**Kick-off: programmable humanoid robot for teaching**

Secondary schools and college labs that buy from our catalogue want a small servo-driven humanoid robot. Pupils write its motions, then watch it walk, wave and stop for obstacles. We plan 1,000 a year.

**What it must do**
- Have 17 servo-driven axes.
- Walk 1 m over a level table in under 60 s.
- Carry 50 g at each hand with the arm held out.
- Notice obstacles from 5 cm to 3 m ahead.
- Obey our stock 38 kHz infrared hand remote, from the front and from behind.
- Run 1.5 h on a charge in a normal lesson, walking a quarter of the time.
- Give the teacher one switch, reached from above, that cuts all drives.

**Limits**
- It goes back on a shelf after each lesson: at most 420 mm high standing straight, and 210 mm wide with the arms down.
- At most 2.0 kg, so that a pupil can lift it with one hand.
- It charges from our stock wall charger: 12.6 V, 1 A, barrel plug 5.5 x 2.1 mm, centre plus.
- Indoor use on dry tables and floors, about 100 h a year for three years. Pupils will block a limb while it moves, and the structure must take the full stall torque of its drives.
- School technicians do the repairs. They must be able to change a lead without taking a limb apart.

**Cost and making**
Factory cost is to stay under 300 dollars, drives included. We are a small sheet-metal and assembly shop. There is no money for moulds or hardened press tools, and the two assemblers have three hours for each robot.

**Design reasoning**

**1. What one step asks of a leg**

Walking on one foot sets the loads. I take the robot at 1.8 kg, with about 0.365 kg in each leg below the hip.
- Standing hip, sideways: the body hangs 32.5 mm inboard and the free leg 65 mm. (1.07 x 0.0325 + 0.365 x 0.065) x 9.81 = 0.57 N m. With the sway I expect up to 0.7 N m, to be tested.
- Knee: as the swing starts, the standing thigh leans 42° forward, so the knee is 59.5 x sin 42° = 40 mm ahead of the weight. 1.6 x 9.81 x 0.040 = 0.63 N m.
- Shoulder, arm out: 50 g at 145 mm plus a 0.18 kg arm at half that reach is below 0.2 N m.

**2. Sharing out seventeen axes**

Each leg gets hip roll, hip pitch, knee, ankle pitch and ankle roll. Each arm gets shoulder pitch, shoulder roll and elbow, and the head pans. A sixth leg axis, hip yaw, would turn the robot neatly, but would leave two axes an arm. The arm then loses either its wave or its use as a counterweight. So the robot turns by shuffling.

**3. One servo for sixteen joints**

I choose a 57 g bus servo: 1.67 N m at stall, 300°/s, 9 to 12.6 V. A third of stall, 0.56 N m, is taken as its steady rating. Hip and knee exceed that for about a second in each step. A servo with a steady 0.7 N m would need 2.1 N m at stall, and so a dearer second type. The cost limit decides for one type, and one-leg holds are kept to about a second. The head only turns about its own vertical axis, so a 13 g micro servo of 0.18 N m does.

**4. Servo cases as bones**

Moulded limbs need tools that we can't pay for, and a separate skeleton would add weight round cases that are already stiff. So bent brackets join the servos by their cases and outputs. A fork holds the driven horn on one side and a free idler on the other, 52.6 mm apart inside. The shoulder pitch servos have their inner ends in the torso, with no room for a fork. They get aluminium horns, since each carries an arm from one side.

Limb and torso brackets are 1.52 mm aluminium 5052-H32; the covers, face and helmet, which carry no limb load, are 1.21 mm.
- Hip and ankle: one cross-shaped bracket has two cheeks up and two down, with the axes 44.5 mm apart. Two yokes back to back would need twice the pieces, plus screws.
- Shin and upper arm: the same two-piece link, 58 mm between axes, so one set-up serves four limbs.
- Thigh: one channel holds the hip pitch and knee servos, 59.5 mm between axes.

Twist in the web beside a driven cheek decides the thickness. In the cross, 3 x 700 / (22 x 1.52²) = 41 MPa when walking and 99 MPa at stall; the alloy typically yields in shear at about 110 MPa, but at its minimum strength at 0.577 x 160 = 92 MPa. So cross brackets and yokes need 2 mm sheet, for 3 x 1670 / (22 x 2²) = 57 MPa at stall. With cover sheet the stall figure would be 156 MPa. So each yoke keeps its full 22 mm beside the driven cheek: 3 x 1670 / (22 x 1.52²) = 99 MPa. Stiffening lips on the link yoke would need corner reliefs, which would leave 15.9 mm and bring 136 MPa at stall, so it has none. Tie holes on that side of the shoulder yoke would leave 16 mm, and so the same stress; they are beside its idler instead, where no drive twists the web.

The hands can't close, so a hook-and-loop strap crosses each palm. With the arm out sideways the palm faces down, and the strap carries 0.050 x 9.81 = 0.5 N. Its lap, 12.5 mm wide and at least 25 mm long, holds 3.1 N even at 1 N/cm². It closes over a rod or ball up to 25 mm thick.

**5. Feet that pass each other**

The hip axes are 65 mm apart and each sole is 76 mm wide. Centred soles would overlap, so each reaches 26 mm in and 50 mm out, which leaves 13 mm between them. Each is 116 mm long, with a rubber pad for grip.

The stored walk takes 1.2 s to ease the body over one foot and 1.2 s to pass the other, for 50 mm a step.

**6. Battery in front, boards behind**

The charger fixes three lithium cells in series, 11.1 V; I choose 2,000 mAh. The pack is 15.5 x 51 mm in section. The space between the shoulder servos is only 26 x 39 mm, so the pack goes on the chest, under a cover. The boards go on the back, where the main switch stands 2 mm above the deck in the back cover's open top.

Estimated currents are 0.65 A standing and 3.3 A walking: 2.0 / (0.75 x 0.65 + 0.25 x 3.3) = 1.5 h. Walking nonstop gives about 35 minutes.

**7. Eyes and remote**

An ultrasonic module covers 2 to 400 cm and serves as the robot's eyes. Two infrared receivers stand on the user board: one looks back through a window, the other forward and up over the deck. Both stay under the deck's level, so the front one can't see a remote held low. It must move to the front of the chest, on its own lead; that lead's way from the boards, past the battery's plug, has to be worked out.

**8. Leads that flex**

Chaining the servos would put a leg's stall current, 5 x 2 = 10 A, through one 2 A plug. So each limb has a trunk with a 10 A plug, and a tap to each servo. A flexing 3.8 mm sleeve should bend on no less than 3.5 x 3.8 = 13.3 mm. In the legs it therefore lies behind the brackets in loops of 140, 97 and 140 mm between ties. The arm's loom goes through its link and bends more tightly, on about 4 mm in places. It must run outside too, in loops of at least 13.3 mm radius; their room within the 210 mm width has to be worked out.

**Making**
- Eighteen kinds of bracket and cover: laser-cut, bent on a brake and coated white. Flat blanks need no tools, and each bend has an inner radius of one sheet thickness. Holes for 2 mm screws are 2.2 mm, or 2.4 mm where a bend shifts the screw. The feet's servo holes are drilled 2.1 mm in a jig after bending.
- Threads in sheet: 36 pressed-in nuts, since 1.52 mm holds under four turns of M2.
- Sole pads and chest liner: die-cut from self-adhesive sheet with simple steel-rule knives.
- Receiver holder: sintered nylon, with no mould.
- Controller and user boards: FR4, with machine-placed parts.
- Bought: servos, horns, rangefinder, pack, connectors, finished looms, hand straps and screws.

**Assembly and service**
1. Press in the nuts; centre each servo and push on its horn.
2. Build feet, links and thighs round their servos, then join the legs.
3. Build the torso round the hip roll and shoulder pitch servos. Plug these in, then fit the deck with the head servo.
4. Fit boards, battery and covers.
5. Hang legs and arms, with a strap closed round each palm; fit face, rangefinder and helmet.
6. Lay each leg's loom down the finished limb and, until the arms' looms run outside too, thread each of those through its link. Plug in and tie from the top. A loom comes out the same way, once the torso's back is open and, for an arm's, a board is off.

**Check against the brief**

| Target | Verdict |
|---|---|
| 17 axes | Met: 2 x (5 + 3) + 1 = 17 |
| 1 m in 60 s | 20 steps x 2.4 s = 48 s; balance to be tested |
| 50 g a hand | Met: below 0.2 of 0.56 N m, and each hand's strap holds six times the weight. Things over 25 mm thick are held between both arms; that grip is to be tested |
| Obstacles, 5 cm to 3 m | Met by the module's rating only for things that reach its eyes, about 340 mm up. Low things close by are missed; a second distance sensor, low on the front plate, must find them. Its tilt past the feet and its lead's way have to be worked out, and its aim is to be tested |
| Remote, front and rear | Rear met. Front missed for a remote held low: the view over the deck's edge rises at about 10° |
| 1.5 h | Not shown: a new pack just lasts 1.5 h on estimated currents, which are to be tested. Some 300 / 1.5 = 200 charges will wear it, so a larger pack and its room on the chest have to be worked out |
| One switch | Met: it turns off the transistors that feed all drives. There is no separate emergency stop, and the robot sags when switched off |
| 420 x 210 mm | Met as drawn: 380 x 190 mm with the hand straps; the width with the arm looms outside is still to be worked out |
| 2.0 kg | Met as drawn: 1.8 kg calculated, which leaves 0.2 kg for thicker brackets and a larger pack |
| Stock charger | Met: 3 x 4.2 = 12.6 V, through a 5.5 x 2.1 mm socket, centre plus |
| Stall torque | Missed beside each driven cheek: 99 MPa, against 92 at the alloy's minimum. Cross brackets and yokes must be 2 mm thick. The links' slotted clevises are narrower than 22 mm and need their own sum; then all is to be tested, at the two-piece links first. A blocked servo makes 2 x 11.1 = 22 W of heat, and a cut-off for it has to be designed. If more than ten servos stall together, the pack cuts out |
| Three years' use | Missed by the arm looms, the weak spot; the rest to be tested |
| Leads changed with limbs whole | Met; for a loom the torso's back has to be opened, and for an arm's a board taken off |
| 300 dollars | Not shown: at 300 / 16 = 18.75 dollars each, the bus servos alone would take it all, so their quote is needed first |
| No moulds or hardened tools | Met |
| Three hours' assembly | To be tested; about 290 screws at 15 s take 1.2 h |

The model that follows still lacks six changes. Arm looms, front receiver, low sensor, thicker brackets, larger pack and the cut-off for blocked servos all hold up its release.

design.py (build123d, millimetres) builds the pieces and their assembly, and ends with product, the parts list, where each made piece names the folder of its shop programs. Its other words: bodies: what moves as one, the first standing still; joins: how the copies of a body hold; joints: a tree, each at 0 in the pose drawn; stops: copies that meet at the end of a range; cables: drawn only; order: each copy with the way it comes from, and how far; show: about six seconds of the product at work; yearly: how many are made in a year; spec: the ratings, loads, sizes and flows of such a product; drives: what moves each axis; tools: tool points with their payload; balances: it walks, flies, swims or balances. Part 1 of 3:

FILE: design.py
"""Tabletop biped: 16 bus servos and a head servo, joined by bent aluminium brackets."""

import math

from build123d import *


# Sheet, 5052-H32; every bend has one thickness as its inner radius
SHEET = 1.52
COVER = 1.21
RELIEF = 1.5
CORNER = 1.5
M2, M2_HOLE, M2_WIDE = 2, 2.2, 2.4  # the wide hole where a screw's place depends on a bend
M2_CLOSE = 2.1  # drilled in a jig after bending, where screws locate a servo
M25, M25_HOLE = 2.5, 2.7
M3, M3_HOLE = 3, 3.2
PILOT = 1.6  # for 2 mm tapping screws in plastic
CLINCH_HOLE, CLINCH_D, CLINCH_HEIGHT = 4.2, 6.3, 1.5  # self-clinching nuts M2 and M2.5
CLINCH_SHANK = {M2: 1.38, M25: 0.9}
NUT_FLANGE, NUT_AT = 12.5, 7.5  # a flange that carries clinch nuts, and their place on it
GROMMETS = {"Small grommet": (10, 7, 14), "Grommet": (14, 10, 18), "Large grommet": (16, 12, 21)}  # hole, bore, flange
GROMMET_LIP, GROMMET_GROOVE = 2, 1.5
SLEEVE = 3.8  # black polyester braid over a limb's loom
TIE_STRAP, TIE_HEAD, TIE_HOLE, TIE_PITCH = (2.5, 1), (5, 4.7, 3.6), 3, 7  # cable tie 2.5 x 100
SADDLE_BASE, SADDLE_TUNNEL, SADDLE_BRIDGE = (12.5, 12.5, 1), (3, 1.1), (4, 6, 0.9)  # self-adhesive tie mount

# Bus servo: z is the output axis, and the tail points to +x
SERVO_LENGTH, SERVO_WIDTH, SERVO_OVER_SHAFTS = 39.82, 20.09, 51.1
SERVO_NOSE = 10
SERVO_TAIL = SERVO_LENGTH - SERVO_NOSE
SERVO_FACE = 19.5
SERVO_EDGE = 1.2
SERVO_SEAMS = (-9.5, 10.5)
SERVO_BOSS_D, SERVO_BOSS = 12, 1.5
SPLINE, SPLINE_END = (5.9, 5.4, 25), 25.3  # 25T servo spline: outside, root, teeth
STUB_D, STUB_COLLAR, STUB_GROOVE = 6, 8, (5.4, 1.6)
STUB_END = SERVO_OVER_SHAFTS - SPLINE_END
HOLE_RING = 7
MOUNT = 19.5  # from the axis to the middle of the ring of mounting holes
NEAR_HOLES = [(MOUNT - HOLE_RING, y) for y in (-HOLE_RING, HOLE_RING)]
MIDDLE_HOLES = [(MOUNT, y) for y in (-HOLE_RING, HOLE_RING)]
CORNER_HOLES = [(MOUNT + HOLE_RING, y) for y in (-HOLE_RING, HOLE_RING)]
INNER_HOLE, TAIL_HOLE = (MOUNT - HOLE_RING, 0), (MOUNT + HOLE_RING, 0)
RING_HOLES = [INNER_HOLE, *MIDDLE_HOLES, TAIL_HOLE]
SOCKET_Z, SOCKET_DEPTH = -12.5, 4.8

# Plugs and sockets: JST PH (2 mm pitch) and VH (3.96), and XT30
PH_PITCH, PH_THICK, PH_LENGTH, PH_HEIGHT = 2, 3.4, 6.8, 6
VH_PITCH, VH_WIDTH, VH_THICK, VH_HEIGHT, VH_BASE, VH_HOLE = 3.96, 11.8, 8.5, 10.6, 3.2, 1.7
XT_PITCH, XT_SECTION, XT_LENGTH, XT_NOSE, XT_WALL = 5, (10.2, 5.2), 10, 5, 0.6
PIN_PITCH, SERVO_PLUG = 2.54, 10
PLUG_GRIP = 0.04

# Charge socket: DC barrel 5.5 x 2.1 for panels, M12 x 1, centre plus
JACK_PIN, JACK_MOUTH, JACK_DEEP = 2, 6.3, 10
JACK_FLANGE, JACK_NECK, JACK_FLATS, JACK_LENGTH, JACK_PLAY = (13.8, 2), 12, 11, 14, 0.2
JACK_NUT, JACK_TAG, JACK_TAG_PITCH = (14, 4.3), (2.2, 0.4, 4.5), 4
JACK_Z = 8  # in the rear plate, under the back cover and above the sweep of the hips

# Horn and idler
DISC_D = 20
DISC_FACE = 26.3
DISC_THICK, DISC_LEAD_IN, HUB_SCREW_LENGTH = 4.8, 0.8, 6
SPLINE_GRIP, SPLINE_LEAD_IN = 0.02, 0.3  # a horn is pushed onto its spline, without backlash
IDLER_PLAY, IDLER_BEAD, IDLER_RECESS = 0.25, 0.8, 0.75
FORK_PLAY = DISC_FACE - STUB_END  # an idler slides back this far to let a fork on; its screws then draw it against the cheek
DISC_POCKET, DISC_WALL, DISC_DRAFT = (4.5, 8.5), 1.5, 1
HORN_HOLES = [(HOLE_RING, 0), (0, HOLE_RING), (-HOLE_RING, 0), (0, -HOLE_RING)]

# Limb brackets
CHEEK = 22
HUB_HOLE = 8
REACH = 23  # from a yoke's back to its axis
YOKE_HALF = DISC_FACE + SHEET
GRIP_PLAY = 0.15
GRIP_HALF = SERVO_FACE + GRIP_PLAY + SHEET  # outside of a bracket that holds a servo by its faces
SIDE = 11.75  # outside of a bracket that lies along a servo's wide side
CROSS = 2 * REACH - SHEET
CROSS_FILLET, CROSS_HOLE = 10, 12
CROSS_EYE, CROSS_EYE_X, CROSS_EYE_Z = 4, 4.2, 8.1
LINK = 58
CLEVIS_REACH = LINK - REACH
LIP = 6.2  # long enough to lie across the die
LIP_END = 0.8
LEAD_HOLE = 11
LEAD_SLOT = [(LEAD_HOLE / 2, 0), (8.5, -5.5), (16, -5.5), (16, -CHEEK / 2)]  # half of the clevis's open slot
YOKE_TIE = 14.5  # from the shoulder pitch axis to the tie that holds the arm's loom
# A leg's tie mounts: outward and along the face, and the turn of the tie's head from outward
TIE_MOUNTS = {"plate": (34.5, 27, 130), "hip pitch": (11, -1.5, -80), "knee": (7.5, 0, 40), "ankle pitch": (-3, 10, 82.5), "sole": (-11, 41, 135)}
LINK_SCREW_X = 13
THIGH = 59.5
HIP_SERVO_TILT, KNEE_SERVO_TILT = 22.5, 45
GUARD_TOP, GUARD_END, GUARD_HEEL, GUARD_DEPTH = 16.5, 56, 47.5, 22

# Hand: along the forearm from the elbow, and in from the back of the hand
HAND_TOP, HAND_KNUCKLE = 21.5, 87
CUFF_DEPTH, CUFF_END = 21.7, 39
HAND_RIM, RIM_START, RIM_END, THUMB_ROOT = 5.8, 50, 67, 79
THUMB_TIP, THUMB_R = (82, 16.5), 4.5
WINDOW_HALF, WINDOW_TOP, WINDOW_SHOULDER, WINDOW_POINT = 9, 52, 66, 73
KNUCKLE_HOLE, KNUCKLE_HOLE_AT, KNUCKLE_HOLE_PITCH, WRIST_HOLE_AT = 3, 81.5, 8.5, 34.5
FINGER, FINGER_BEND, FINGER_TIP, TIP_BEND = 24, 33, 10, 32
FINGER_SLOT, FINGER_PITCH, SLOT_START, SLOT_END = 6, 11.5, 6, 5.5
HAND_STRAP, HAND_STRAP_AT = (12.5, 1.4), 58.5  # hook-and-loop, over the low rims between cuff and thumbs

# Foot: x runs outward from the ankle roll axis
ANKLE_HEIGHT = 13.5
SOLE_IN, SOLE_OUT, SOLE_LENGTH = 26, 50, 116
TOE_CLIP = (19, 9)
SOLE_PAD, SOLE_PAD_INSET = 1, 0.5
RIM_LOW, RIM_HIGH, RIM_STEP, RIM_SLANT = 8.5, 11, 22, 9
RIM_SLOT, RIM_SLOT_AT = (10, 3), (32, 7.6)
TAB_START, TAB_HEIGHT = 8, 16.5
KERB_IN, KERB_OUT, KERB_LENGTH, KERB_HEIGHT = 14.5, 35, 32, LIP

# Torso: z from the hip roll axes, y from the middle of the hip servos
HIP_X = 32.5
WALL, WALL_BOTTOM, DECK = 53.5, 34.5, 90
SHOULDER_Z = 71.5
PITCH_SERVO_X = WALL - SHEET - SERVO_FACE
SHOULDER_X = PITCH_SERVO_X + DISC_FACE + REACH
PLATE_Y = SERVO_FACE + SHEET
PLATE_TOP = DECK - SHEET - 0.2
PELVIS_HALF, PELVIS_BOTTOM, ARCH_Z, ARCH_HALF, ARCH_NECK, ARCH_TOP = 19, -8.5, 7.5, 8.5, 3.2, 20.5
PELVIS_HOLE, COLLAR_HOLES = (10, -3), [(32, 81), (36.5, 81)]
PLATE_TAB_Z = 36
COVER_SCREW_Y, COVER_SCREW_Z = SERVO_FACE + NUT_AT, (44.5, 83.5)
WALL_SCREW_X = WALL - NUT_AT
WALL_SCREW_Z = (51, 75)
WALL_WINDOW = 21.5
MOUNT_X, MOUNT_Z, MOUNT_HEIGHT = PITCH_SERVO_X - PLATE_Y, SHOULDER_Z - MOUNT - HOLE_RING / 2, 17
MOUNT_SCREWS = [(NUT_AT, k * HOLE_RING / 2) for k in (1, -1)]
DECK_SCREW_Y = 11.5
DECK_LIP_HALF, DECK_LIP, DECK_LIP_SCREW = 20, 11, (13, 82)
DECK_HOLE = (8.5, 1)
BATTERY_LEAD_Z, SHOULDER_LEAD = 26, (20, 70)
FRONT_LEAD_HOLES = {"Large grommet": [(0, BATTERY_LEAD_Z)]}
REAR_LEAD_HOLES = {"Large grommet": [(0, 46), (11, 24), (-11, 24)], "Grommet": [(0, 66), SHOULDER_LEAD, (-SHOULDER_LEAD[0], SHOULDER_LEAD[1])]}  # battery, legs; head servo, shoulders
COVER_EDGE_Y = 20.3
CHEST_Y, CHEST_HALF, CHEST_FACET = 42, 41.5, 35
CHEST_POINT, CHEST_HEM, CHEST_FACET_HEM = 16, 30, 33
COLLAR_HALF, COLLAR_POINT = 24, 82.5
PULSE_Z, PULSE_SLOT = 62.7, 1.3
PULSE = [(-31.5, 0), (-6.5, 0), (-3.5, 10), (2.5, -10.5), (5.5, 0), (31.5, 0)]
BACK_Y, BACK_HALF, BACK_FACET, BACK_LIP = 57, 46, 45, 10
BACK_SLOTS = [(-30, 20), (-9, 10), (9, 10), (30, 20)]
VENT, VENT_X, VENT_Z = (26, 3), 20, (55, 63, 71, 79)
REMOTE_WINDOW = (16, 9, 3)  # before the rear receiver, in place of one vent
ARM_GROMMET, ARM_SLIT = (40.5, 62), 4  # in each side of the back cover; the loom is laid in through the slit

# Head: z from the deck, y from the neck axis
NECK_Y = -3.5
NECK_PLATE_END, NECK_SCREW_X = 13, 7
FACE_Y, FACE_HALF, FACE_TOP, CHIN_Z, CHIN_BEND = 28, 16, 56.3, 17.5, 30
EYE_X, EYE_Z, EYE_D, EYE_HOLE = 13, 40.5, 16, 17
CHEEK_BEND, CHEEK_Z, CHEEK_TAPER, EAR_TAB = 25, (25.3, 53.3), 4, 10.5
HEAD_HALF, CROWN, CROWN_FRONT, CROWN_BACK = 28, 69, -10, 27
EAR_SCREW = (-17.5, 42)
FOREHEAD_BEND, TEMPLE_BEND, JAW_BEND = 32, 45, 45
HELMET_FRONT, HELMET_BROW, JAW_Z, JAW_END, JAW, NAPE_Z = -24, 49, 28, 10, 10, 36
GILL, GILL_Y, GILL_Z, GILL_SLANT = (12, 3.4), 0, (36, 43, 50), 25
NAPE_SLOT, NAPE_SLOT_Z = (44.5, 3.6), (43.5, 51)
CROWN_HOLE, CROWN_HOLE_Y, CROWN_PINHOLE, BROW_PINHOLE = 8, -2.5, (9.5, 5), (4, 16.5)

# Head servo, micro 13 g: z = 0 is the underside of its ears, and the long end points to -x
MICRO_CL = 22.8  # case length
MICRO_W = 12.2  # case width
MICRO_EARS = 32.3  # length over the ears
MICRO_ET = 2.5  # ear thickness
MICRO_HX = 27.8  # pitch of the ear holes along the case
MICRO_HY = 0  # pitch of the ear holes across the case; 0 if one hole an ear
MICRO_HOLE = 2  # ear hole
MICRO_UP = 6.8  # case top above the ears' underside
MICRO_DOWN = 15.9  # case bottom below the ears' underside
MICRO_AX = 6.1  # output's axis from the nearer end of the case
MICRO_BOSS = 11.6  # collar round the output, diameter
MICRO_BH = 4  # collar's height
MICRO_GEAR = 5.6  # second round cover beside the collar, diameter
MICRO_SPLINE = 4.8  # output spline's outer diameter
MICRO_TEETH = 21  # spline teeth
MICRO_PLAY = 0.04  # in the horn's bore
MICRO_SH = 3  # spline's height above the collar
MICRO_SCREW = 2  # horn screw's thread
MICRO_HT = 1.5  # horn arm's thickness
MICRO_WIRE = 1.1  # width of one wire in the flat lead
MICRO_SHAFT = MICRO_UP + MICRO_BH + MICRO_SH
MICRO_TOP, MICRO_HORN_D = MICRO_SHAFT + 1.2, 20
MICRO_HOLES = [MICRO_CL / 2 - MICRO_AX + k * MICRO_HX / 2 for k in (-1, 1)]  # behind the axis
EAR_SPACER, EAR_SPACER_D = 4.5, 4
MICRO_Z = -SHEET - EAR_SPACER - MICRO_ET
NECK_PLATE = MICRO_Z + MICRO_TOP

# Rangefinder
SONAR_WIDTH, SONAR_HEIGHT, SONAR_FRONT, SONAR_BACK, SONAR_CANS = 43, 20, 22.5, 11, 32
SONAR_HOLES = [(x, EAR_SCREW[1]) for x in (-15, 0, 15)]
SONAR_HALF, SONAR_STRAP, SONAR_EAR = HEAD_HALF - 2 * COVER, 10, 11.8

# Battery, in the chest: three 505085 pouch cells in their wrap, and the protection board on one end; 330 Wh/l and 2.15 g/cm3
CELL, PACK_WRAP, PACK_BOARD = (85, 5, 50), (0.5, 1), (4.5, 7, 45)
BATTERY, BATTERY_Z, BATTERY_EDGE = (CELL[0], 3 * CELL[1] + PACK_WRAP[0], CELL[2] + PACK_WRAP[1]), 53.5, 3
PAD, PAD_Z = (78, 2, 38), 57  # within the flat back of the pack
LINER, LINER_Z, LINER_THICK = (79, 50), 55.5, 0.5  # between the pack and the slot in the chest; it leaves the pack 1.8 to swell, over a tenth of its thickness
BATTERY_JOINT = (0, -11.5, BATTERY_LEAD_Z)  # the XT30 pair lies in the front plate's grommet; its plug pulls out to the front, and its socket is held from between the hips

# Boards, on the back: seen from behind, X to the right and Y up
BOARD, BOARD_Z, SPACER, SPACER_D, BOARD_MARGIN = 1.6, 60, 10, 4.2, 4
MAIN_SIZE, MAIN_X = (62, 52), 16
USER_SIZE, USER_X = (30, 52), -32
USER_BRACE = 4  # the user board's upper outer screw, below its USB socket
# Each port: X, Y and turn
BUS_PORTS = {"left arm": (-16.3, -20.3, 0), "left leg": (-3, -20.3, 0), "right leg": (16, -20.3, 0), "right arm": (26.7, -9.5, 270)}
SUPPLY_PADS, SUPPLY_PITCH, SUPPLY_HOLE = (16, -13), 6, 2.15
MAIN_LINK_PORT, CHARGE_PORT = (27, 7.5, 90), (1.5, -6.8, 180)
NECK_PORT, SWITCH_AT = (3, 22.5), (-10, 23)
USER_LINK_PORT, SONAR_PORT = (-11, -0.5, 90), (-11, 11.5, 90)
# Infrared receivers, in a holder inside the back cover: one looks forward over the deck from under its level, one back through a window
RECEIVER, RECEIVER_LENS, LENS_OFFSET, RECEIVER_LEG, RECEIVER_NECK = (5.8, 7, 2.8), 2, 1, 0.5, 2
RECEIVER_X = -1.5
RECEIVERS = {"Front receiver": (20.5, 7, 1), "Rear receiver": (17.5, 18, -1)}  # Y of the pads, height of the bent legs, their way along Y
RECEIVER_REACH = RECEIVER_NECK + RECEIVER[1] / 2
HOLDER_WALL, HOLDER_PLAY, HOLDER_FOOT = 1.2, 0.2, (13.5, 24.5)
SWITCH_BODY, SWITCH_LEVER, SWITCH_LEVER_OUT, SWITCH_TRAVEL = (12.7, 6.6, 6.6), 3.5, 6, 4

HEAD_PAN = 24
ARM_POSE = {"left": (-1, -27, 38), "right": (-2, 25, -20)}  # shoulder pitch, shoulder roll, elbow
LEFT_HIP_ROLL, LEFT_HIP_PITCH, LEFT_KNEE = -4.5, -35.5, 43
RIGHT_HIP_ROLL, RIGHT_HIP_PITCH = 6.5, 2


def sin(angle):
    return math.sin(math.radians(angle))


def cos(angle):
    return math.cos(math.radians(angle))


def tan(angle):
    return math.tan(math.radians(angle))


LEG_DROP = (2 * CROSS + THIGH * cos(LEFT_HIP_PITCH) + LINK * cos(LEFT_HIP_PITCH + LEFT_KNEE)) * cos(LEFT_HIP_ROLL)
RIGHT_KNEE = math.degrees(math.acos((LEG_DROP / cos(RIGHT_HIP_ROLL) - 2 * CROSS - THIGH * cos(RIGHT_HIP_PITCH)) / LINK)) - RIGHT_HIP_PITCH
LEG_POSE = {"left": (LEFT_HIP_ROLL, LEFT_HIP_PITCH, LEFT_KNEE), "right": (RIGHT_HIP_ROLL, RIGHT_HIP_PITCH, RIGHT_KNEE)}
SIDES = {"left": 1, "right": -1}
UP = (Align.CENTER, Align.MIN)
STANDING = (Align.CENTER, Align.CENTER, Align.MIN)
HANGING = (Align.CENTER, Align.CENTER, Align.MAX)


# ---------------------------------------------------------------- sheet-metal features


def setback(angle, t):
    """From a bend's outside corner to where the flat begins."""
    return 2 * t * tan(abs(angle) / 2)


BEND = setback(90, SHEET)


def flange(face, corner, heading, angle, outline, t=SHEET, hand=1, relief=False):
    """Bends an outline up (or down, at a negative angle) from the sheet that lies on a face, and gives the flange's own face.

    corner: a point of the bend's outside corner; heading: the way out of the face there. The outline's y runs
    away from that corner. hand = -1 gives the flange's mirror image on the other side of the face's y axis."""
    low, back = (0 if angle > 0 else -t), setback(angle, t)
    root = face.location * Pos(hand * corner[0], corner[1], -low) * Rot(0, 0, hand * (heading - 90))
    with BuildSketch() as leaf:
        add(outline if hand > 0 else outline.mirror(Plane.YZ))
        with Locations((0, back)):
            Rectangle(400, 400, align=UP, mode=Mode.INTERSECT)
    spans = [(e.center().X, e.length) for e in leaf.edges().filter_by(Axis.X) if abs(e.center().Y - back) < 1e-4]
    with BuildSketch(Plane(root * Pos(0, -back, low))) as room:
        for middle, width in spans:
            with Locations((middle, 0)):
                Rectangle(width + 2 * RELIEF, back + 0.1, align=UP)
            if relief:
                with Locations(*[(middle + end * (width + RELIEF) / 2, 0) for end in (-1, 1)]):
                    Circle(RELIEF / 2)
    extrude(room.sketch, amount=t, mode=Mode.SUBTRACT)
    with BuildSketch(Plane(root * Pos(0, -back, low) * Rot(90, 0, 0))) as section:
        for middle, width in spans:
            with Locations((middle, 0)):
                Rectangle(width, t, align=UP)
    way = math.copysign(1, angle)
    revolve(section.sketch.faces(), Axis((0, -back, way * 2 * t), (way, 0, 0)).located(root), abs(angle))
    bent = Plane(root * Rot(angle, 0, 0) * Pos(0, 0, low))
    extrude(bent * leaf.sketch, amount=t, dir=bent.z_dir)
    return bent


def outline(*points):
    """A closed outline through the points, whichever way round they run."""
    turn = sum(a[0] * b[1] - a[1] * b[0] for a, b in zip(points, points[1:] + points[:1]))
    Polygon(*(points if turn > 0 else points[::-1]), align=None)


def both_sides(*points):
    """An outline that is symmetric about y, from the points of its right half."""
    outline(*points, *[(-x, y) for x, y in reversed(points) if x])


def holes(d, points):
    with Locations(*points):
        Circle(d / 2, mode=Mode.SUBTRACT)


def pair(x, y):
    return [(-x, y), (x, y)]


def round_corners(sketch, radius, points):
    fillet([v for v in sketch.vertices() if any(math.dist((v.X, v.Y), p) < 0.01 for p in points)], radius)


def horn_pattern(y, d=M2_HOLE):
    holes(HUB_HOLE, [(0, y)])
    holes(d, [(u, y + v) for u, v in HORN_HOLES])


def cheek(reach, nose=0, eyes=False, d=M2_HOLE):
    """A round-ended cheek with the horn's hole pattern at reach."""
    with BuildSketch() as sketch:
        Rectangle(CHEEK, reach - nose, align=UP)
        with Locations((0, reach - nose)):
            Circle(CHEEK / 2)
        horn_pattern(reach, d)
        if eyes:
            holes(CROSS_EYE, pair(CROSS_EYE_X, CROSS_EYE_Z))
    return sketch.sketch


def tab(width, height, hole=None, at=(), centre=0):
    """A plain flange with rounded corners."""
    with BuildSketch() as sketch:
        with Locations((centre, 0)):
            Rectangle(width, height, align=UP)
        fillet(sketch.vertices().group_by(Axis.Y)[-1], min(CORNER, (height - BEND) / 2))
        if hole:
            holes(hole, at)
    return sketch.sketch


# ---------------------------------------------------------------- limb brackets


def make_cross_bracket():
    with BuildPart() as cross:
        with BuildSketch() as web:
            Rectangle(2 * YOKE_HALF, CHEEK)
            Rectangle(CHEEK, 2 * YOKE_HALF)
            round_corners(web, CROSS_FILLET, pair(CHEEK / 2, CHEEK / 2) + pair(CHEEK / 2, -CHEEK / 2))
            holes(CROSS_HOLE, [(0, 0)])
        extrude(amount=SHEET)
        for hand in (1, -1):
            flange(Plane.XY, (YOKE_HALF, 0), 0, 90, cheek(REACH, eyes=True), hand=hand)
            flange(Plane.XY, (0, hand * YOKE_HALF), hand * 90, -90, cheek(REACH, eyes=True))
    return cross.part


def link_half(half, cheek_outline, screw_hole, slotted=False):
    """A U. A slotted one also has a stiffening lip, along the other edge of its web."""
    lip = 2 * (half - BEND - RELIEF - LIP_END)
    with BuildPart() as link:
        with BuildSketch() as web:
            Rectangle(2 * half, CHEEK)
            holes(LEAD_HOLE, [(0, 0)])
            holes(screw_hole, pair(LINK_SCREW_X, 0))
            if slotted:
                with BuildSketch(mode=Mode.SUBTRACT):
                    both_sides(*LEAD_SLOT)
                round_corners(web, CORNER, [at for corner in LEAD_SLOT[1:3] for at in pair(*corner)])
        extrude(amount=SHEET)
        for hand in (1, -1):
            flange(Plane.XY, (half, 0), 0, 90, cheek_outline, hand=hand)
        if slotted:  # the yoke has a driven cheek, and a lip's reliefs would narrow the web beside it
            flange(Plane.XY, (0, SIDE), 90, 90, tab(lip, LIP), relief=True)
    return link.part


def make_link_yoke():
    return link_half(YOKE_HALF, cheek(REACH), M2_HOLE)


def make_link_clevis():
    """The slot leaves 5.2 between the yoke and the servo's tail, so that a loom and its plugs (4.0 thick) pass the finished link."""
    return link_half(GRIP_HALF, cheek(CLEVIS_REACH - MOUNT, nose=1, d=M2_WIDE), CLINCH_HOLE, slotted=True)


def make_shoulder_yoke():
    with BuildPart() as yoke:
        with BuildSketch():
            Rectangle(2 * YOKE_HALF, CHEEK)
            horn_pattern(0)
            holes(TIE_HOLE, [(YOKE_TIE, -TIE_PITCH / 2), (YOKE_TIE, TIE_PITCH / 2)])  # on the idler's side; the driven side needs its whole web
        extrude(amount=SHEET)
        for hand in (1, -1):
            flange(Plane.XY, (YOKE_HALF, 0), 0, 90, cheek(REACH), hand=hand)
    return yoke.part


def knee_hole(x, y):
    """A hole of the knee servo, on the thigh guard's flange."""
    tilt = HIP_SERVO_TILT + KNEE_SERVO_TILT
    return (THIGH * cos(HIP_SERVO_TILT) - x * cos(tilt) - y * sin(tilt), SIDE + THIGH * sin(HIP_SERVO_TILT) - x * sin(tilt) + y * cos(tilt))


def make_thigh_guard():
    with BuildSketch() as side:
        outline((GUARD_TOP, 0), (GUARD_END, 0), (GUARD_END, BEND + 1), (GUARD_HEEL, GUARD_DEPTH), (GUARD_TOP, GUARD_DEPTH))
        round_corners(side, CORNER, [(GUARD_HEEL, GUARD_DEPTH), (GUARD_TOP, GUARD_DEPTH)])
        holes(M2_WIDE, [(x, SIDE + y) for x, y in (*MIDDLE_HOLES, *CORNER_HOLES, TAIL_HOLE)])
        holes(M2_WIDE, [knee_hole(*at) for at in (MIDDLE_HOLES[1], *CORNER_HOLES, TAIL_HOLE)])
    with BuildPart() as guard:
        with BuildSketch():
            both_sides((GRIP_HALF, GUARD_TOP), (GRIP_HALF, GUARD_END))
        extrude(amount=SHEET)
        for hand in (1, -1):
            flange(Plane.XY, (-GRIP_HALF, 0), 180, 90, side.sketch, hand=hand)
    return guard.part


def make_hand():
    with BuildSketch() as side:
        outline((HAND_TOP, 0), (THUMB_ROOT, 0), (THUMB_ROOT, HAND_RIM), (RIM_START, HAND_RIM), (CUFF_END, CUFF_DEPTH), (HAND_TOP, CUFF_DEPTH))
        round_corners(side, CORNER, [(CUFF_END, CUFF_DEPTH), (HAND_TOP, CUFF_DEPTH)])
        with BuildLine():
            tip = CenterArc(THUMB_TIP, THUMB_R, -30, 170)
            Polyline(tip @ 1, (RIM_END, HAND_RIM), (THUMB_ROOT, BEND + 0.5), tip @ 0)
        make_face()
        holes(M2_WIDE, [(x, SIDE + y) for x, y in (*CORNER_HOLES, TAIL_HOLE)])
    with BuildSketch() as fingers:
        Rectangle(2 * GRIP_HALF, FINGER, align=UP)
        with Locations((0, SLOT_START)), GridLocations(FINGER_PITCH, 0, 3, 1):
            Rectangle(FINGER_SLOT, FINGER, align=UP, mode=Mode.SUBTRACT)
    with BuildSketch() as tips:
        add(tab(2 * GRIP_HALF, FINGER_TIP))
        with GridLocations(FINGER_PITCH, 0, 3, 1):
            Rectangle(FINGER_SLOT, SLOT_END, align=UP, mode=Mode.SUBTRACT)
    with BuildPart() as hand_part:
        with BuildSketch():
            both_sides((GRIP_HALF, HAND_TOP), (GRIP_HALF, HAND_KNUCKLE))
            Polygon((-WINDOW_HALF, WINDOW_TOP), (WINDOW_HALF, WINDOW_TOP), (WINDOW_HALF, WINDOW_SHOULDER), (0, WINDOW_POINT), (-WINDOW_HALF, WINDOW_SHOULDER), align=None, mode=Mode.SUBTRACT)
            holes(KNUCKLE_HOLE, [(k * KNUCKLE_HOLE_PITCH, KNUCKLE_HOLE_AT) for k in (-1, 0, 1)] + [(0, WRIST_HOLE_AT)])
        extrude(amount=SHEET)
        for hand in (1, -1):
            flange(Plane.XY, (-GRIP_HALF, 0), 180, 90, side.sketch, hand=hand, relief=True)
        finger = flange(Plane.XY, (0, HAND_KNUCKLE), 90, FINGER_BEND, fingers.sketch)
        flange(finger, (0, FINGER), 90, TIP_BEND, tips.sketch)
    return hand_part.part


def foot(hand):
    """Rims are bent up along the sides; the servo's tabs and kerbs are bent up out of the window under it."""
    toe, rim_end = SOLE_LENGTH / 2, SOLE_LENGTH / 2 - TOE_CLIP[1]
    with BuildSketch() as inner_rim:
        both_sides((rim_end, 0), (rim_end, BEND + 0.5), (rim_end - RIM_SLANT, RIM_HIGH), (RIM_STEP, RIM_HIGH), (RIM_STEP - 1, RIM_LOW))
        round_corners(inner_rim, CORNER, pair(rim_end - RIM_SLANT, RIM_HIGH))
    with BuildSketch() as outer_rim:
        add(inner_rim.sketch)
        with Locations(*pair(*RIM_SLOT_AT)):
            SlotOverall(*RIM_SLOT, mode=Mode.SUBTRACT)
    grip = SERVO_FACE + GRIP_PLAY
    tab_holes = [(x, ANKLE_HEIGHT + y) for x, y in (NEAR_HOLES[0], MIDDLE_HOLES[0], CORNER_HOLES[0], TAIL_HOLE)]
    servo_tab = tab(SERVO_TAIL - TAB_START, TAB_HEIGHT, M2_CLOSE, tab_holes, (SERVO_TAIL + TAB_START) / 2)
    with BuildPart() as part:
        with BuildSketch():
            half = [(SOLE_OUT, rim_end), (SOLE_OUT - BEND, rim_end), (SOLE_OUT - TOE_CLIP[0], toe), (TOE_CLIP[0] - SOLE_IN, toe), (BEND - SOLE_IN, rim_end), (-SOLE_IN, rim_end)]
            outline(*[(hand * x, y) for x, y in half], *[(hand * x, -y) for x, y in reversed(half)])
            with Locations((hand * (KERB_OUT - KERB_IN) / 2, 0)):
                Rectangle(KERB_OUT + KERB_IN, 2 * grip, mode=Mode.SUBTRACT)
        extrude(amount=SHEET)
        flange(Plane.XY, (SOLE_OUT, 0), 0, 90, outer_rim.sketch, hand=hand)
        flange(Plane.XY, (-SOLE_IN, 0), 180, 90, inner_rim.sketch, hand=hand)
        flange(Plane.XY, (0, -grip), 90, 90, servo_tab, hand=hand, relief=True)
        flange(Plane.XY, (0, grip), -90, 90, servo_tab.mirror(Plane.YZ), hand=hand, relief=True)
        flange(Plane.XY, (KERB_OUT, 0), 180, 90, tab(KERB_LENGTH, KERB_HEIGHT), hand=hand, relief=True)
        flange(Plane.XY, (-KERB_IN, 0), 0, 90, tab(KERB_LENGTH, KERB_HEIGHT), hand=hand, relief=True)
    return part.part


def make_left_foot():
    return foot(1)


def make_right_foot():
    return foot(-1)


def sole_pad_corners():
    """About the middle of the sole, so that one pad suits both feet."""
    half, toe = (SOLE_IN + SOLE_OUT) / 2, SOLE_LENGTH / 2 - SOLE_PAD_INSET
    quarter = [(half - BEND, toe - TOE_CLIP[1]), (half - TOE_CLIP[0], toe)]
    top = quarter + [(-x, y) for x, y in reversed(quarter)]
    return top + [(-x, -y) for x, y in top]


def make_sole_pad():
    """Self-adhesive rubber; it also closes the window under the servo."""
    with BuildPart() as pad:
        with BuildSketch() as sole:
            outline(*sole_pad_corners())
            fillet(sole.vertices(), CORNER)
        extrude(amount=SOLE_PAD)
    return pad.part


# ---------------------------------------------------------------- torso


def board_holes(size):
    x, y = (s / 2 - BOARD_MARGIN for s in size)
    return [(-x, -y), (-x, y), (x, -y), (x, USER_BRACE if size == USER_SIZE else y)]


def jack_section(play=0):
    """The charge socket's neck; two flats keep it from turning."""
    Circle((JACK_NECK + play) / 2)
    Rectangle(2 * JACK_NECK, JACK_FLATS + play, mode=Mode.INTERSECT)


def torso_plate(rear):
    """Holds the hip servos; its tabs carry a cover. Seen from outside, x to the right and y up."""
    edge = WALL - COVER
    with BuildPart() as plate:
        with BuildSketch() as face:
            half_arch = [(ARCH_HALF + 2, ARCH_Z), (ARCH_HALF, ARCH_Z), (ARCH_NECK, INNER_HOLE[0] - 1), (ARCH_NECK, ARCH_TOP)]
            arch = [(HIP_X - x, z) for x, z in half_arch] + [(HIP_X + x, z) for x, z in reversed(half_arch)]
            both_sides((PELVIS_HALF, PELVIS_BOTTOM), *arch, (edge - BEND, CHEST_HEM), (edge - BEND, PLATE_TOP))
            round_corners(face, 1, [at for x, z in [(PELVIS_HALF, PELVIS_BOTTOM), *arch] for at in pair(x, z)])
            holes(M2_HOLE, [at for z, y in NEAR_HOLES + MIDDLE_HOLES + CORNER_HOLES for at in pair(HIP_X + y, z)])
            holes(M2_HOLE, pair(*PELVIS_HOLE))
            holes(M2_WIDE, [at for z in WALL_SCREW_Z for at in pair(WALL_SCREW_X, z)])
            for piece, points in (REAR_LEAD_HOLES if rear else FRONT_LEAD_HOLES).items():
                holes(GROMMETS[piece][0], points)
            if rear:
                holes(M2_WIDE, [at for x, z in MOUNT_SCREWS for at in pair(MOUNT_X + x, MOUNT_Z + z)])
                holes(SPACER_D, [(x - at, BOARD_Z + z) for size, at in ((MAIN_SIZE, MAIN_X), (USER_SIZE, USER_X)) for x, z in board_holes(size)])
                with BuildSketch(mode=Mode.SUBTRACT), Locations((0, JACK_Z)):
                    jack_section(JACK_PLAY)
            else:
                holes(CLINCH_HOLE, pair(*DECK_LIP_SCREW))
                holes(M2_HOLE, [at for x, z in COLLAR_HOLES for at in pair(x, z)])
                with Locations((0, DECK - BEND)):  # room for the bend of the deck's lip
                    Rectangle(2 * (DECK_LIP_HALF + RELIEF), BEND, align=UP, mode=Mode.SUBTRACT)
        extrude(amount=SHEET)
        ear = tab(PLATE_TOP - PLATE_TAB_Z, NUT_FLANGE, CLINCH_HOLE, [(z, NUT_AT) for z in COVER_SCREW_Z], (PLATE_TOP + PLATE_TAB_Z) / 2)
        for hand in (1, -1):
            flange(Plane.XY, (-edge, 0), 180, 90, ear, hand=hand)
    return plate.part


def make_front_plate():
    return torso_plate(rear=False)


def make_rear_plate():
    return torso_plate(rear=True)


def make_side_wall():
    """Carries a shoulder pitch servo; its flanges take the screws of both plates and the deck."""
    top = DECK - SHEET
    flange_top = top - BEND - RELIEF
    with BuildPart() as wall:
        with BuildSketch():
            both_sides((SERVO_FACE, WALL_BOTTOM), (SERVO_FACE, flange_top), (SERVO_FACE - BEND, flange_top), (SERVO_FACE - BEND, top))
            with Locations((0, SHOULDER_Z)):
                RectangleRounded(WALL_WINDOW, WALL_WINDOW, 1, mode=Mode.SUBTRACT)
            holes(M2_WIDE, [(0, SHOULDER_Z - TAIL_HOLE[0])])
        extrude(amount=SHEET)
        flange(Plane.XY, (0, top), 90, 90, tab(2 * (SERVO_FACE - BEND), NUT_FLANGE, CLINCH_HOLE, pair(DECK_SCREW_Y, NUT_AT)))
        side = tab(flange_top - WALL_BOTTOM, NUT_FLANGE, CLINCH_HOLE, [(z, NUT_AT) for z in WALL_SCREW_Z], (flange_top + WALL_BOTTOM) / 2)
        for hand in (1, -1):
            flange(Plane.XY, (-SERVO_FACE, 0), 180, 90, side, hand=hand)
    return wall.part


def make_shoulder_mount():
    """Ties the inner face of a shoulder pitch servo to the rear plate"""
    with BuildPart() as mount:
        with BuildSketch() as web:
            with Locations((SERVO_FACE, 0)):
                Rectangle(SERVO_FACE + CHEEK / 2, MOUNT_HEIGHT, align=(Align.MAX, Align.CENTER))
            fillet(web.vertices().group_by(Axis.X)[0], CORNER)
            holes(M2_WIDE, [(y, SHOULDER_Z - x - MOUNT_Z) for x, y in MIDDLE_HOLES + CORNER_HOLES])
        extrude(amount=SHEET)
        flange(Plane.XY, (SERVO_FACE, 0), 0, 90, tab(MOUNT_HEIGHT, NUT_FLANGE, CLINCH_HOLE, [(z, x) for x, z in MOUNT_SCREWS]))
    return mount.part


def make_deck():
    with BuildPart() as deck:
        with BuildSketch():
            RectangleRounded(2 * WALL, 2 * (COVER_EDGE_Y - 0.3), 1)
            with Locations((0, -PLATE_Y - SHEET)):
                Rectangle(2 * DECK_LIP_HALF, BEND, align=UP)
            holes(MICRO_BOSS + 0.6, [(0, NECK_Y)])
            with Locations((0, NECK_Y + MICRO_BOSS / 2 - 1)):  # clears the servo's second gear cover
                SlotOverall(10, MICRO_GEAR + 0.8, rotation=90, mode=Mode.SUBTRACT)
            holes(M2_HOLE, [DECK_HOLE, *[(0, NECK_Y + y) for y in MICRO_HOLES]])
            holes(M2_WIDE, pair(WALL_SCREW_X, -DECK_SCREW_Y) + pair(WALL_SCREW_X, DECK_SCREW_Y))
        extrude(amount=SHEET)
        lip = tab(2 * DECK_LIP_HALF, DECK_LIP, M2_WIDE, pair(DECK_LIP_SCREW[0], DECK - DECK_LIP_SCREW[1]))
        flange(Plane.XY, (0, -PLATE_Y - SHEET), -90, -90, lip, relief=True)
    return deck.part


def cover_sides(half, depth, facet_bend, hems, arm_looms=False):
    """A cover's two facets and side walls; hems are the heights of their lower edge."""
    top, slant = DECK - COVER - 0.2, (WALL - half) / cos(facet_bend)
    wall = depth - slant * sin(facet_bend)
    first, second = setback(facet_bend, COVER), setback(90 - facet_bend, COVER)
    with BuildSketch() as facet:
        outline((hems[0], first), (hems[1], slant - second), (top, slant - second), (top, first))
    with BuildSketch() as side:
        outline((hems[1], second), (WALL_BOTTOM, wall - COVER_EDGE_Y), (top, wall - COVER_EDGE_Y), (top, second))
        holes(M2_WIDE, [(z, wall - COVER_SCREW_Y) for z in COVER_SCREW_Z])
        if arm_looms:
            with Locations((ARM_GROMMET[1], wall - ARM_GROMMET[0])):
                Circle(GROMMETS["Small grommet"][0] / 2, mode=Mode.SUBTRACT)
                Rectangle(ARM_SLIT, wall, align=UP, mode=Mode.SUBTRACT)
    for hand in (1, -1):
        bent = flange(Plane.XY, (-half, 0), 180, -facet_bend, facet.sketch, COVER, hand)
        flange(bent, (0, slant), 90, facet_bend - 90, side.sketch, COVER, hand)


def make_chest_cover():
    edge = CHEST_HALF - setback(CHEST_FACET, COVER)
    flap_root, flap_end = edge - RELIEF - 1, CHEST_Y - COVER_EDGE_Y
    with BuildSketch() as flap:
        bend_end = setback(90, COVER) + 0.6
        outline((COLLAR_HALF, 0), (flap_root, 0), (flap_root, bend_end), (CHEST_HALF + bend_end / tan(CHEST_FACET), bend_end), (WALL, (WALL - CHEST_HALF) * tan(CHEST_FACET)), (WALL, flap_end), (COLLAR_HALF, flap_end))
    with BuildPart() as chest:
        with BuildSketch():
            shoulder = DECK - setback(90, COVER)
            both_sides((0, CHEST_POINT), (edge, CHEST_HEM), (edge, DECK - COVER - 0.2), (flap_root + RELIEF, DECK - COVER - 0.2), (flap_root + RELIEF, shoulder), (COLLAR_HALF, shoulder), (0, COLLAR_POINT))
            line = [(x, PULSE_Z + z) for x, z in PULSE]
            for a, b in zip(line, line[1:]):
                SlotCenterPoint(((a[0] + b[0]) / 2, (a[1] + b[1]) / 2), b, PULSE_SLOT, mode=Mode.SUBTRACT)
        extrude(amount=COVER)
        cover_sides(CHEST_HALF, CHEST_Y, CHEST_FACET, (CHEST_HEM, CHEST_FACET_HEM))
        for hand in (1, -1):
            flange(Plane.XY, (0, DECK), 90, -90, flap.sketch, COVER, hand)
    return chest.part


def make_chest_liner():
    """Polycarbonate, stuck in behind the heartbeat slot: it backs the slot's tongues and keeps points out of the pack"""
    with BuildPart() as liner:
        with BuildSketch():
            RectangleRounded(*LINER, CORNER)
        extrude(amount=LINER_THICK)
    return liner.part


def make_back_cover():
    edge = BACK_HALF - setback(BACK_FACET, COVER)
    lip_half = edge - RELIEF - 1
    with BuildSketch() as lip:
        add(tab(2 * lip_half, BACK_LIP))
        for x, length in BACK_SLOTS:
            with Locations((x, BACK_LIP - 3.5)):
                SlotOverall(length, VENT[1], mode=Mode.SUBTRACT)
    lens = (RECEIVER_X - USER_X, BOARD_Z + RECEIVERS["Rear receiver"][0] - RECEIVER_REACH - LENS_OFFSET)
    with BuildPart() as back:
        with BuildSketch():
            both_sides((edge, WALL_BOTTOM), (edge, DECK - COVER - 0.2))
            with Locations(*[at for z in VENT_Z for at in pair(VENT_X, z) if at != (VENT_X, lens[1])]):
                SlotOverall(*VENT, mode=Mode.SUBTRACT)
            with Locations(lens):
                RectangleRounded(*REMOTE_WINDOW, mode=Mode.SUBTRACT)
        extrude(amount=COVER)
        flange(Plane.XY, (0, DECK), 90, -90, lip.sketch, COVER, relief=True)
        cover_sides(BACK_HALF, BACK_Y, BACK_FACET, (WALL_BOTTOM, WALL_BOTTOM), arm_looms=True)
    return back.part


# ---------------------------------------------------------------- head


def make_face_plate():
    """Face, cheeks, chin and the neck plate that sits on the head servo's horn."""
    slant = (HEAD_HALF - COVER - FACE_HALF) / cos(CHEEK_BEND)
    first, second = setback(CHEEK_BEND, COVER), setback(90 - CHEEK_BEND, COVER)
    low, high = CHEEK_Z
    with BuildSketch() as cheek_face:
        outline((low, first), (low + CHEEK_TAPER, slant - second), (high - CHEEK_TAPER, slant - second), (high, first))
        holes(EYE_HOLE, [(EYE_Z, 2 * first + EYE_X - FACE_HALF)])
    ear = tab(high - low - 2 * CHEEK_TAPER, EAR_TAB, M25_HOLE, [(EAR_SCREW[1], FACE_Y - slant * sin(CHEEK_BEND) + EAR_SCREW[0])], (low + high) / 2)
    chin_length = (CHIN_Z - NECK_PLATE) / cos(CHIN_BEND)
    axis = FACE_Y - chin_length * sin(CHIN_BEND)
    half = FACE_HALF - first
    with BuildSketch() as chin:
        Rectangle(2 * half, chin_length, align=UP)
    with BuildSketch() as neck:
        add(tab(2 * half, axis + NECK_PLATE_END, M2_HOLE, pair(NECK_SCREW_X, axis)))
        holes(2 * M2 + 1, [(0, axis)])
    with BuildPart() as face:
        with BuildSketch():
            both_sides((half, CHIN_Z), (half, FACE_TOP))
            holes(EYE_HOLE, pair(EYE_X, EYE_Z))
        extrude(amount=COVER)
        bent = flange(Plane.XY, (0, CHIN_Z), -90, -CHIN_BEND, chin.sketch, COVER)
        flange(bent, (0, chin_length), 90, CHIN_BEND - 90, neck.sketch, COVER)
        for hand in (1, -1):
            bent = flange(Plane.XY, (-FACE_HALF, 0), 180, -CHEEK_BEND, cheek_face.sketch, COVER, hand)
            flange(bent, (0, slant), 90, CHEEK_BEND - 90, ear, COVER, hand)
    return face.part

def make_helmet():
    """Crown, forehead, temples, sides, jaws and nape, bent from one blank."""
    slant = (HEAD_HALF - FACE_HALF) / cos(TEMPLE_BEND)
    temple_z = CROWN - slant * sin(TEMPLE_BEND)
    bend = setback(TEMPLE_BEND, COVER)
    half, front, back = FACE_HALF - bend, CROWN_FRONT + setback(FOREHEAD_BEND, COVER), CROWN_BACK - setback(90, COVER)
    side_front, side_back = front + 1, back - 1.5
    with BuildSketch() as forehead:
        Rectangle(2 * half, (FACE_Y + CROWN_FRONT) / cos(FOREHEAD_BEND), align=UP)
        holes(M2_HOLE, pair(*BROW_PINHOLE))
    with BuildSketch() as temple:
        outline((side_front, bend), (side_front, slant - bend), (side_back, slant - bend), (side_back, bend))
    with BuildSketch() as side:
        jaw_line = temple_z - JAW_Z - setback(JAW_BEND, COVER)
        outline((side_front, bend), (HELMET_FRONT, temple_z - HELMET_BROW), (HELMET_FRONT, jaw_line), (JAW_END, jaw_line), (side_back, temple_z - NAPE_Z), (side_back, bend))
        holes(M25_HOLE, [(EAR_SCREW[0], temple_z - EAR_SCREW[1])])
        with Locations(*[(GILL_Y, temple_z - z) for z in GILL_Z]):
            SlotOverall(*GILL, rotation=-GILL_SLANT, mode=Mode.SUBTRACT)
    with BuildSketch() as jaw:
        start = setback(JAW_BEND, COVER)
        outline((HELMET_FRONT, start), (HELMET_FRONT, JAW), (JAW_END - JAW, JAW), (JAW_END, start))
        round_corners(jaw, CORNER, [(HELMET_FRONT, JAW), (JAW_END - JAW, JAW)])
    with BuildSketch() as nape:
        root, wide = setback(90, COVER), HEAD_HALF - COVER
        both_sides((half, root), (half, root + 1), (wide, CROWN - temple_z + 1), (wide, CROWN - NAPE_Z))
        with Locations(*[(0, CROWN - z) for z in NAPE_SLOT_Z]):
            SlotOverall(*NAPE_SLOT, mode=Mode.SUBTRACT)
    with BuildPart() as helmet:
        with BuildSketch():
            both_sides((half, front), (half, back))
            holes(CROWN_HOLE, [(0, CROWN_HOLE_Y)])
            holes(M25_HOLE, pair(*CROWN_PINHOLE))
        extrude(amount=COVER)
        flange(Plane.XY, (0, CROWN_FRONT), -90, -FOREHEAD_BEND, forehead.sketch, COVER)
        flange(Plane.XY, (0, CROWN_BACK), 90, -90, nape.sketch, COVER)
        for hand in (1, -1):
            bent = flange(Plane.XY, (-FACE_HALF, 0), 180, -TEMPLE_BEND, temple.sketch, COVER, hand)
            bent = flange(bent, (0, slant), 90, TEMPLE_BEND - 90, side.sketch, COVER, hand)
            flange(bent, (0, temple_z - JAW_Z), 90, -JAW_BEND, jaw.sketch, COVER, hand)
    return helmet.part


def make_sensor_bracket():
    """Holds the rangefinder by its three mounting holes; its nuts take the helmet's screws"""
    with BuildPart() as strap:
        with BuildSketch():
            Rectangle(2 * SONAR_HALF, SONAR_STRAP)
            holes(M2_WIDE, [(x, 0) for x, _ in SONAR_HOLES])
        extrude(amount=SHEET)
        for hand in (1, -1):
            flange(Plane.XY, (SONAR_HALF, 0), 0, 90, tab(SONAR_STRAP, SONAR_EAR, CLINCH_HOLE, [(0, SHEET - SONAR_BACK - EAR_SCREW[0])]), hand=hand)
    return strap.part


# ---------------------------------------------------------------- boards


def circuit_board(size, wire_holes=()):
    with BuildPart() as board:
        with BuildSketch():
            RectangleRounded(*size, 2)
            holes(M3_HOLE, board_holes(size))
            for d, points in wire_holes:
                holes(d, points)
        extrude(amount=BOARD)
    return board.part


def make_controller_board():
    pins = [(x + k * VH_PITCH * cos(turn), y + k * VH_PITCH * sin(turn)) for x, y, turn in BUS_PORTS.values() for k in (-1, 0, 1)]
    supply = [(SUPPLY_PADS[0] + k * SUPPLY_PITCH / 2, SUPPLY_PADS[1]) for k in (-1, 1)]
    return circuit_board(MAIN_SIZE, [(VH_HOLE, pins), (SUPPLY_HOLE, supply)])


def make_user_board():
    return circuit_board(USER_SIZE)


def make_receiver_holder():
    """Stands on the user board, with a pocket for each infrared receiver and a shaft for their legs"""
    (front_pads, low, _), (rear_pads, high, _) = RECEIVERS.values()
    wide, long, thick = RECEIVER
    room, (start, end) = wide + 2 * HOLDER_PLAY, HOLDER_FOOT
    top, bottom = front_pads + RECEIVER_NECK + long + HOLDER_PLAY, rear_pads - RECEIVER_NECK - long - HOLDER_PLAY - HOLDER_WALL
    front_floor, rear_floor = low - thick / 2, high - thick / 2
    with BuildPart() as holder:
        with BuildSketch(Plane.YZ):
            outline(
                (start, 0), (end, 0), (end, front_floor), (top, front_floor), (top, front_floor + thick), (front_pads, front_floor + thick), (rear_pads, rear_floor + thick),
                (bottom, rear_floor + thick), (bottom, rear_floor - HOLDER_WALL), (start, rear_floor - HOLDER_WALL - (start - bottom)),
            )
        extrude(amount=room / 2 + HOLDER_WALL, both=True)
        with Locations((0, (front_pads + rear_pads) / 2, 0)):
            Box(room, front_pads - rear_pads + 2 * (RECEIVER_NECK - HOLDER_PLAY - HOLDER_WALL), 2 * high, align=STANDING, mode=Mode.SUBTRACT)
        for pads, height, along in RECEIVERS.values():
            with Locations((0, pads + along * RECEIVER_REACH, height - thick / 2)):
                Box(room, long + 2 * HOLDER_PLAY, high, align=STANDING, mode=Mode.SUBTRACT)
            with Locations((0, pads + along * RECEIVER_NECK / 2, height - RECEIVER_LEG)):
                Box(room, RECEIVER_NECK, high, align=STANDING, mode=Mode.SUBTRACT)
    return holder.part


# ---------------------------------------------------------------- bought parts


def spline(grip=0):
    outside, root, teeth = SPLINE
    radii = ((outside - grip) / 2, (root - grip) / 2)
    Polygon(*[(radii[k % 2] * cos(180 * k / teeth), radii[k % 2] * sin(180 * k / teeth)) for k in range(2 * teeth)], align=None)


def disc(moulded=True):
    """A disc with four screw holes; its face lies on z = 0, chamfered to lead a fork on. A moulded one is cored out from behind."""
    with BuildSketch(Plane.XZ) as section:
        back = DISC_D / 2 - DISC_THICK * tan(DISC_DRAFT * moulded)
        outline((0, 0), (DISC_D / 2 - DISC_LEAD_IN, 0), (DISC_D / 2, DISC_LEAD_IN), (back, DISC_THICK), (0, DISC_THICK))
    revolve(section.sketch, Axis.Z)
    if moulded:
        with BuildSketch(Plane.XY.offset(DISC_THICK)) as pockets:
            Circle(DISC_POCKET[1])
            Circle(DISC_POCKET[0], mode=Mode.SUBTRACT)
            with PolarLocations(HOLE_RING, 4):
                Rectangle(DISC_D / 2, 2 * M2 + 0.2, mode=Mode.SUBTRACT)
            fillet(pockets.vertices(), 0.6)
        extrude(pockets.sketch, amount=DISC_WALL - DISC_THICK, mode=Mode.SUBTRACT)
    with Locations(*HORN_HOLES):
        Hole((PILOT if moulded else M2) / 2)


def splined_disc(moulded):
    with BuildPart() as horn:
        disc(moulded)
        with BuildSketch(Plane.XY.offset(DISC_FACE - SPLINE_END)):
            spline(SPLINE_GRIP)
        extrude(amount=DISC_THICK, mode=Mode.SUBTRACT)
        with Locations((0, 0, DISC_THICK)):
            Cone(SPLINE[1] / 2 - SPLINE_LEAD_IN, SPLINE[0] / 2 + SPLINE_LEAD_IN, 2 * SPLINE_LEAD_IN, align=HANGING, mode=Mode.SUBTRACT)
        Hole(M3_HOLE / 2)
    return horn.part


def make_horn():
    return splined_disc(moulded=True)


def make_shoulder_horn():
    """Aluminium, since it carries a whole arm with no idler opposite."""
    return splined_disc(moulded=False)


def make_idler():
    """It comes clipped onto its servo: a bead in its bore runs in the stub's groove."""
    with BuildPart() as idler:
        disc()
        Hole((STUB_GROOVE[0] + IDLER_PLAY) / 2)
        Cylinder((STUB_D + IDLER_PLAY) / 2, DISC_THICK - IDLER_BEAD, align=STANDING, mode=Mode.SUBTRACT)
        Cylinder(HUB_HOLE / 2, IDLER_RECESS, align=STANDING, mode=Mode.SUBTRACT)
    return idler.part


SOCKETS = {  # the mouths of a bus servo's three sockets, z outward
    "nose": Plane((-SERVO_NOSE, 0, SOCKET_Z), (0, -1, 0), (-1, 0, 0)),
    1: Plane((0, SERVO_WIDTH / 2, SOCKET_Z), (-1, 0, 0), (0, 1, 0)),
    -1: Plane((0, -SERVO_WIDTH / 2, SOCKET_Z), (1, 0, 0), (0, -1, 0)),
}


def plug_section(pins, grip=0):
    """JST PH housing with its key."""
    Rectangle(pins * PH_PITCH + 0.6 + grip, PH_THICK + grip)
    with Locations((0, PH_THICK / 2)):
        Rectangle(pins * PH_PITCH - 3, 0.6, align=UP)


def socket_section(pins):
    Rectangle(pins * PH_PITCH + 1.9, PH_THICK + 1.8)


def make_bus_servo_case():
    middle, collar = SERVO_LENGTH / 2 - SERVO_NOSE, DISC_FACE - DISC_THICK - SERVO_FACE - FORK_PLAY
    with BuildPart() as case:
        with Locations((middle, 0, 0)):
            Box(SERVO_LENGTH, SERVO_WIDTH, 2 * SERVO_FACE)
        fillet(case.edges(), SERVO_EDGE)
        for z in SERVO_SEAMS:
            with BuildSketch(Plane.XY.offset(z)), Locations((middle, 0)):
                Rectangle(SERVO_LENGTH + 1, SERVO_WIDTH + 1)
                RectangleRounded(SERVO_LENGTH - 0.4, SERVO_WIDTH - 0.4, 1, mode=Mode.SUBTRACT)
            extrude(amount=0.25, mode=Mode.SUBTRACT)
        with Locations((0, 0, SERVO_FACE)):
            Cylinder(SERVO_BOSS_D / 2, SERVO_BOSS, align=STANDING)
        with Locations((0, 0, SERVO_FACE + SERVO_BOSS)):
            Hole(SPLINE[0] / 2 + 0.05, 4)
        with Locations((0, 0, -SERVO_FACE)):
            Cylinder(STUB_COLLAR / 2, collar, align=HANGING)
            Cylinder(STUB_GROOVE[0] / 2, STUB_END - SERVO_FACE, align=HANGING)
        with Locations((0, 0, -STUB_END)):
            Cylinder(STUB_D / 2, STUB_END - SERVO_FACE - collar - STUB_GROOVE[1], align=STANDING)
            Cylinder(M3 / 2, 7, align=STANDING, mode=Mode.SUBTRACT)
        with Locations(*[(x, y, SERVO_FACE) for x, y in RING_HOLES + NEAR_HOLES]):
            Cylinder(PILOT / 2, 6, align=HANGING, mode=Mode.SUBTRACT)
        with Locations(*[(x, y, -SERVO_FACE) for x, y in RING_HOLES + NEAR_HOLES + CORNER_HOLES]):
            Cylinder(PILOT / 2, 6, align=STANDING, mode=Mode.SUBTRACT)
        case_screws = CORNER_HOLES + [(-HOLE_RING, y) for _, y in CORNER_HOLES]
        with Locations(*[(x, y, SERVO_FACE) for x, y in case_screws]):
            Cylinder(1.75, 2, align=HANGING, mode=Mode.SUBTRACT)
        with Locations(*[(x, y, SERVO_FACE - 2) for x, y in case_screws]):
            Cylinder(1.45, 1.2, align=STANDING)
            with Locations((0, 0, 1.2)), PolarLocations(0, 2, angular_range=180):
                Box(1.7, 0.4, 0.7, align=HANGING, mode=Mode.SUBTRACT)
        with BuildSketch(*SOCKETS.values()):
            socket_section(3)
        extrude(amount=-SERVO_WIDTH / 2, mode=Mode.SUBTRACT)
    return case.part


def make_bus_servo_sockets():
    with BuildPart() as block:
        with BuildSketch(*SOCKETS.values()):
            socket_section(3)
        extrude(amount=-SERVO_WIDTH / 2)
        with BuildSketch(*SOCKETS.values()):
            plug_section(3)
        extrude(amount=-SOCKET_DEPTH, mode=Mode.SUBTRACT)
    return block.part


def make_bus_servo_output():
    with BuildPart() as output:
        with Locations((0, 0, SERVO_FACE + SERVO_BOSS - 4)):
            Cylinder(SPLINE[0] / 2, 4.3, align=STANDING)
        with BuildSketch(Plane.XY.offset(SPLINE_END)):
            spline()
        extrude(amount=-4)
        with Locations((0, 0, SPLINE_END)):
            Hole(M3 / 2, 6)
    return output.part


def plug(pins):
    """Its nose stands on z = 0."""
    with BuildPart() as housing:
        with BuildSketch():
            plug_section(pins, PLUG_GRIP)
        extrude(amount=PH_LENGTH)
        with Locations((0, 0, PH_LENGTH)):
            Box(pins * PH_PITCH + 1.8, PH_THICK, 1, align=HANGING)
            with GridLocations(PH_PITCH, 0, pins, 1):
                Box(1.4, 1.8, 2, align=HANGING, mode=Mode.SUBTRACT)
    return housing.part


def ph_socket(pins):
    with BuildPart() as socket:
        with BuildSketch():
            socket_section(pins)
        extrude(amount=PH_HEIGHT)
        with BuildSketch(Plane.XY.offset(PH_HEIGHT)):
            plug_section(pins)
        extrude(amount=-SOCKET_DEPTH, mode=Mode.SUBTRACT)
    return socket.part


def header(pins, pitch, size, pin, length):
    """A pin header: its base of the given size, and square pins."""
    with BuildPart() as part:
        Box(*size, align=STANDING)
        with Locations((0, 0, size[2])), GridLocations(pitch, 0, pins, 1):
            Box(pin, pin, length, align=STANDING)
    return part.part


def header_plug(pins, pitch, size, pin, length):
    with BuildPart() as part:
        Box(*size, align=STANDING)
        with GridLocations(pitch, 0, pins, 1):
            Box(pin - PLUG_GRIP, pin - PLUG_GRIP, length + 0.5, align=STANDING, mode=Mode.SUBTRACT)
    return part.part


def xt_section(less=0):
    """XT30 housing, keyed by its round end."""
    with BuildSketch() as section:
        Rectangle(XT_SECTION[0] - less, XT_SECTION[1] - less)
        fillet(section.vertices().group_by(Axis.X)[0], (XT_SECTION[1] - less) / 3)
    return section.sketch


def make_battery_socket():
    """Its mouth lies on z = 0."""
    with BuildPart() as socket:
        extrude(xt_section(), amount=-XT_LENGTH)
        extrude(xt_section(2 * XT_WALL), amount=-XT_NOSE - 0.2, mode=Mode.SUBTRACT)
    return socket.part


def make_battery_plug():
    with BuildPart() as housing:
        extrude(xt_section(), amount=XT_LENGTH)
        extrude(xt_section(2 * XT_WALL - PLUG_GRIP), amount=-XT_NOSE)
    return housing.part


def make_charge_socket():
    """Its flange seats on z = 0."""
    with BuildPart() as body:
        with BuildSketch():
            jack_section()
        extrude(amount=-JACK_LENGTH)
        Cylinder(JACK_FLANGE[0] / 2, JACK_FLANGE[1], align=STANDING)
        chamfer(body.edges().group_by(Axis.Z)[-1], 0.5)
        with Locations((0, 0, JACK_FLANGE[1])):
            Hole(JACK_MOUTH / 2, JACK_DEEP)
    return body.part
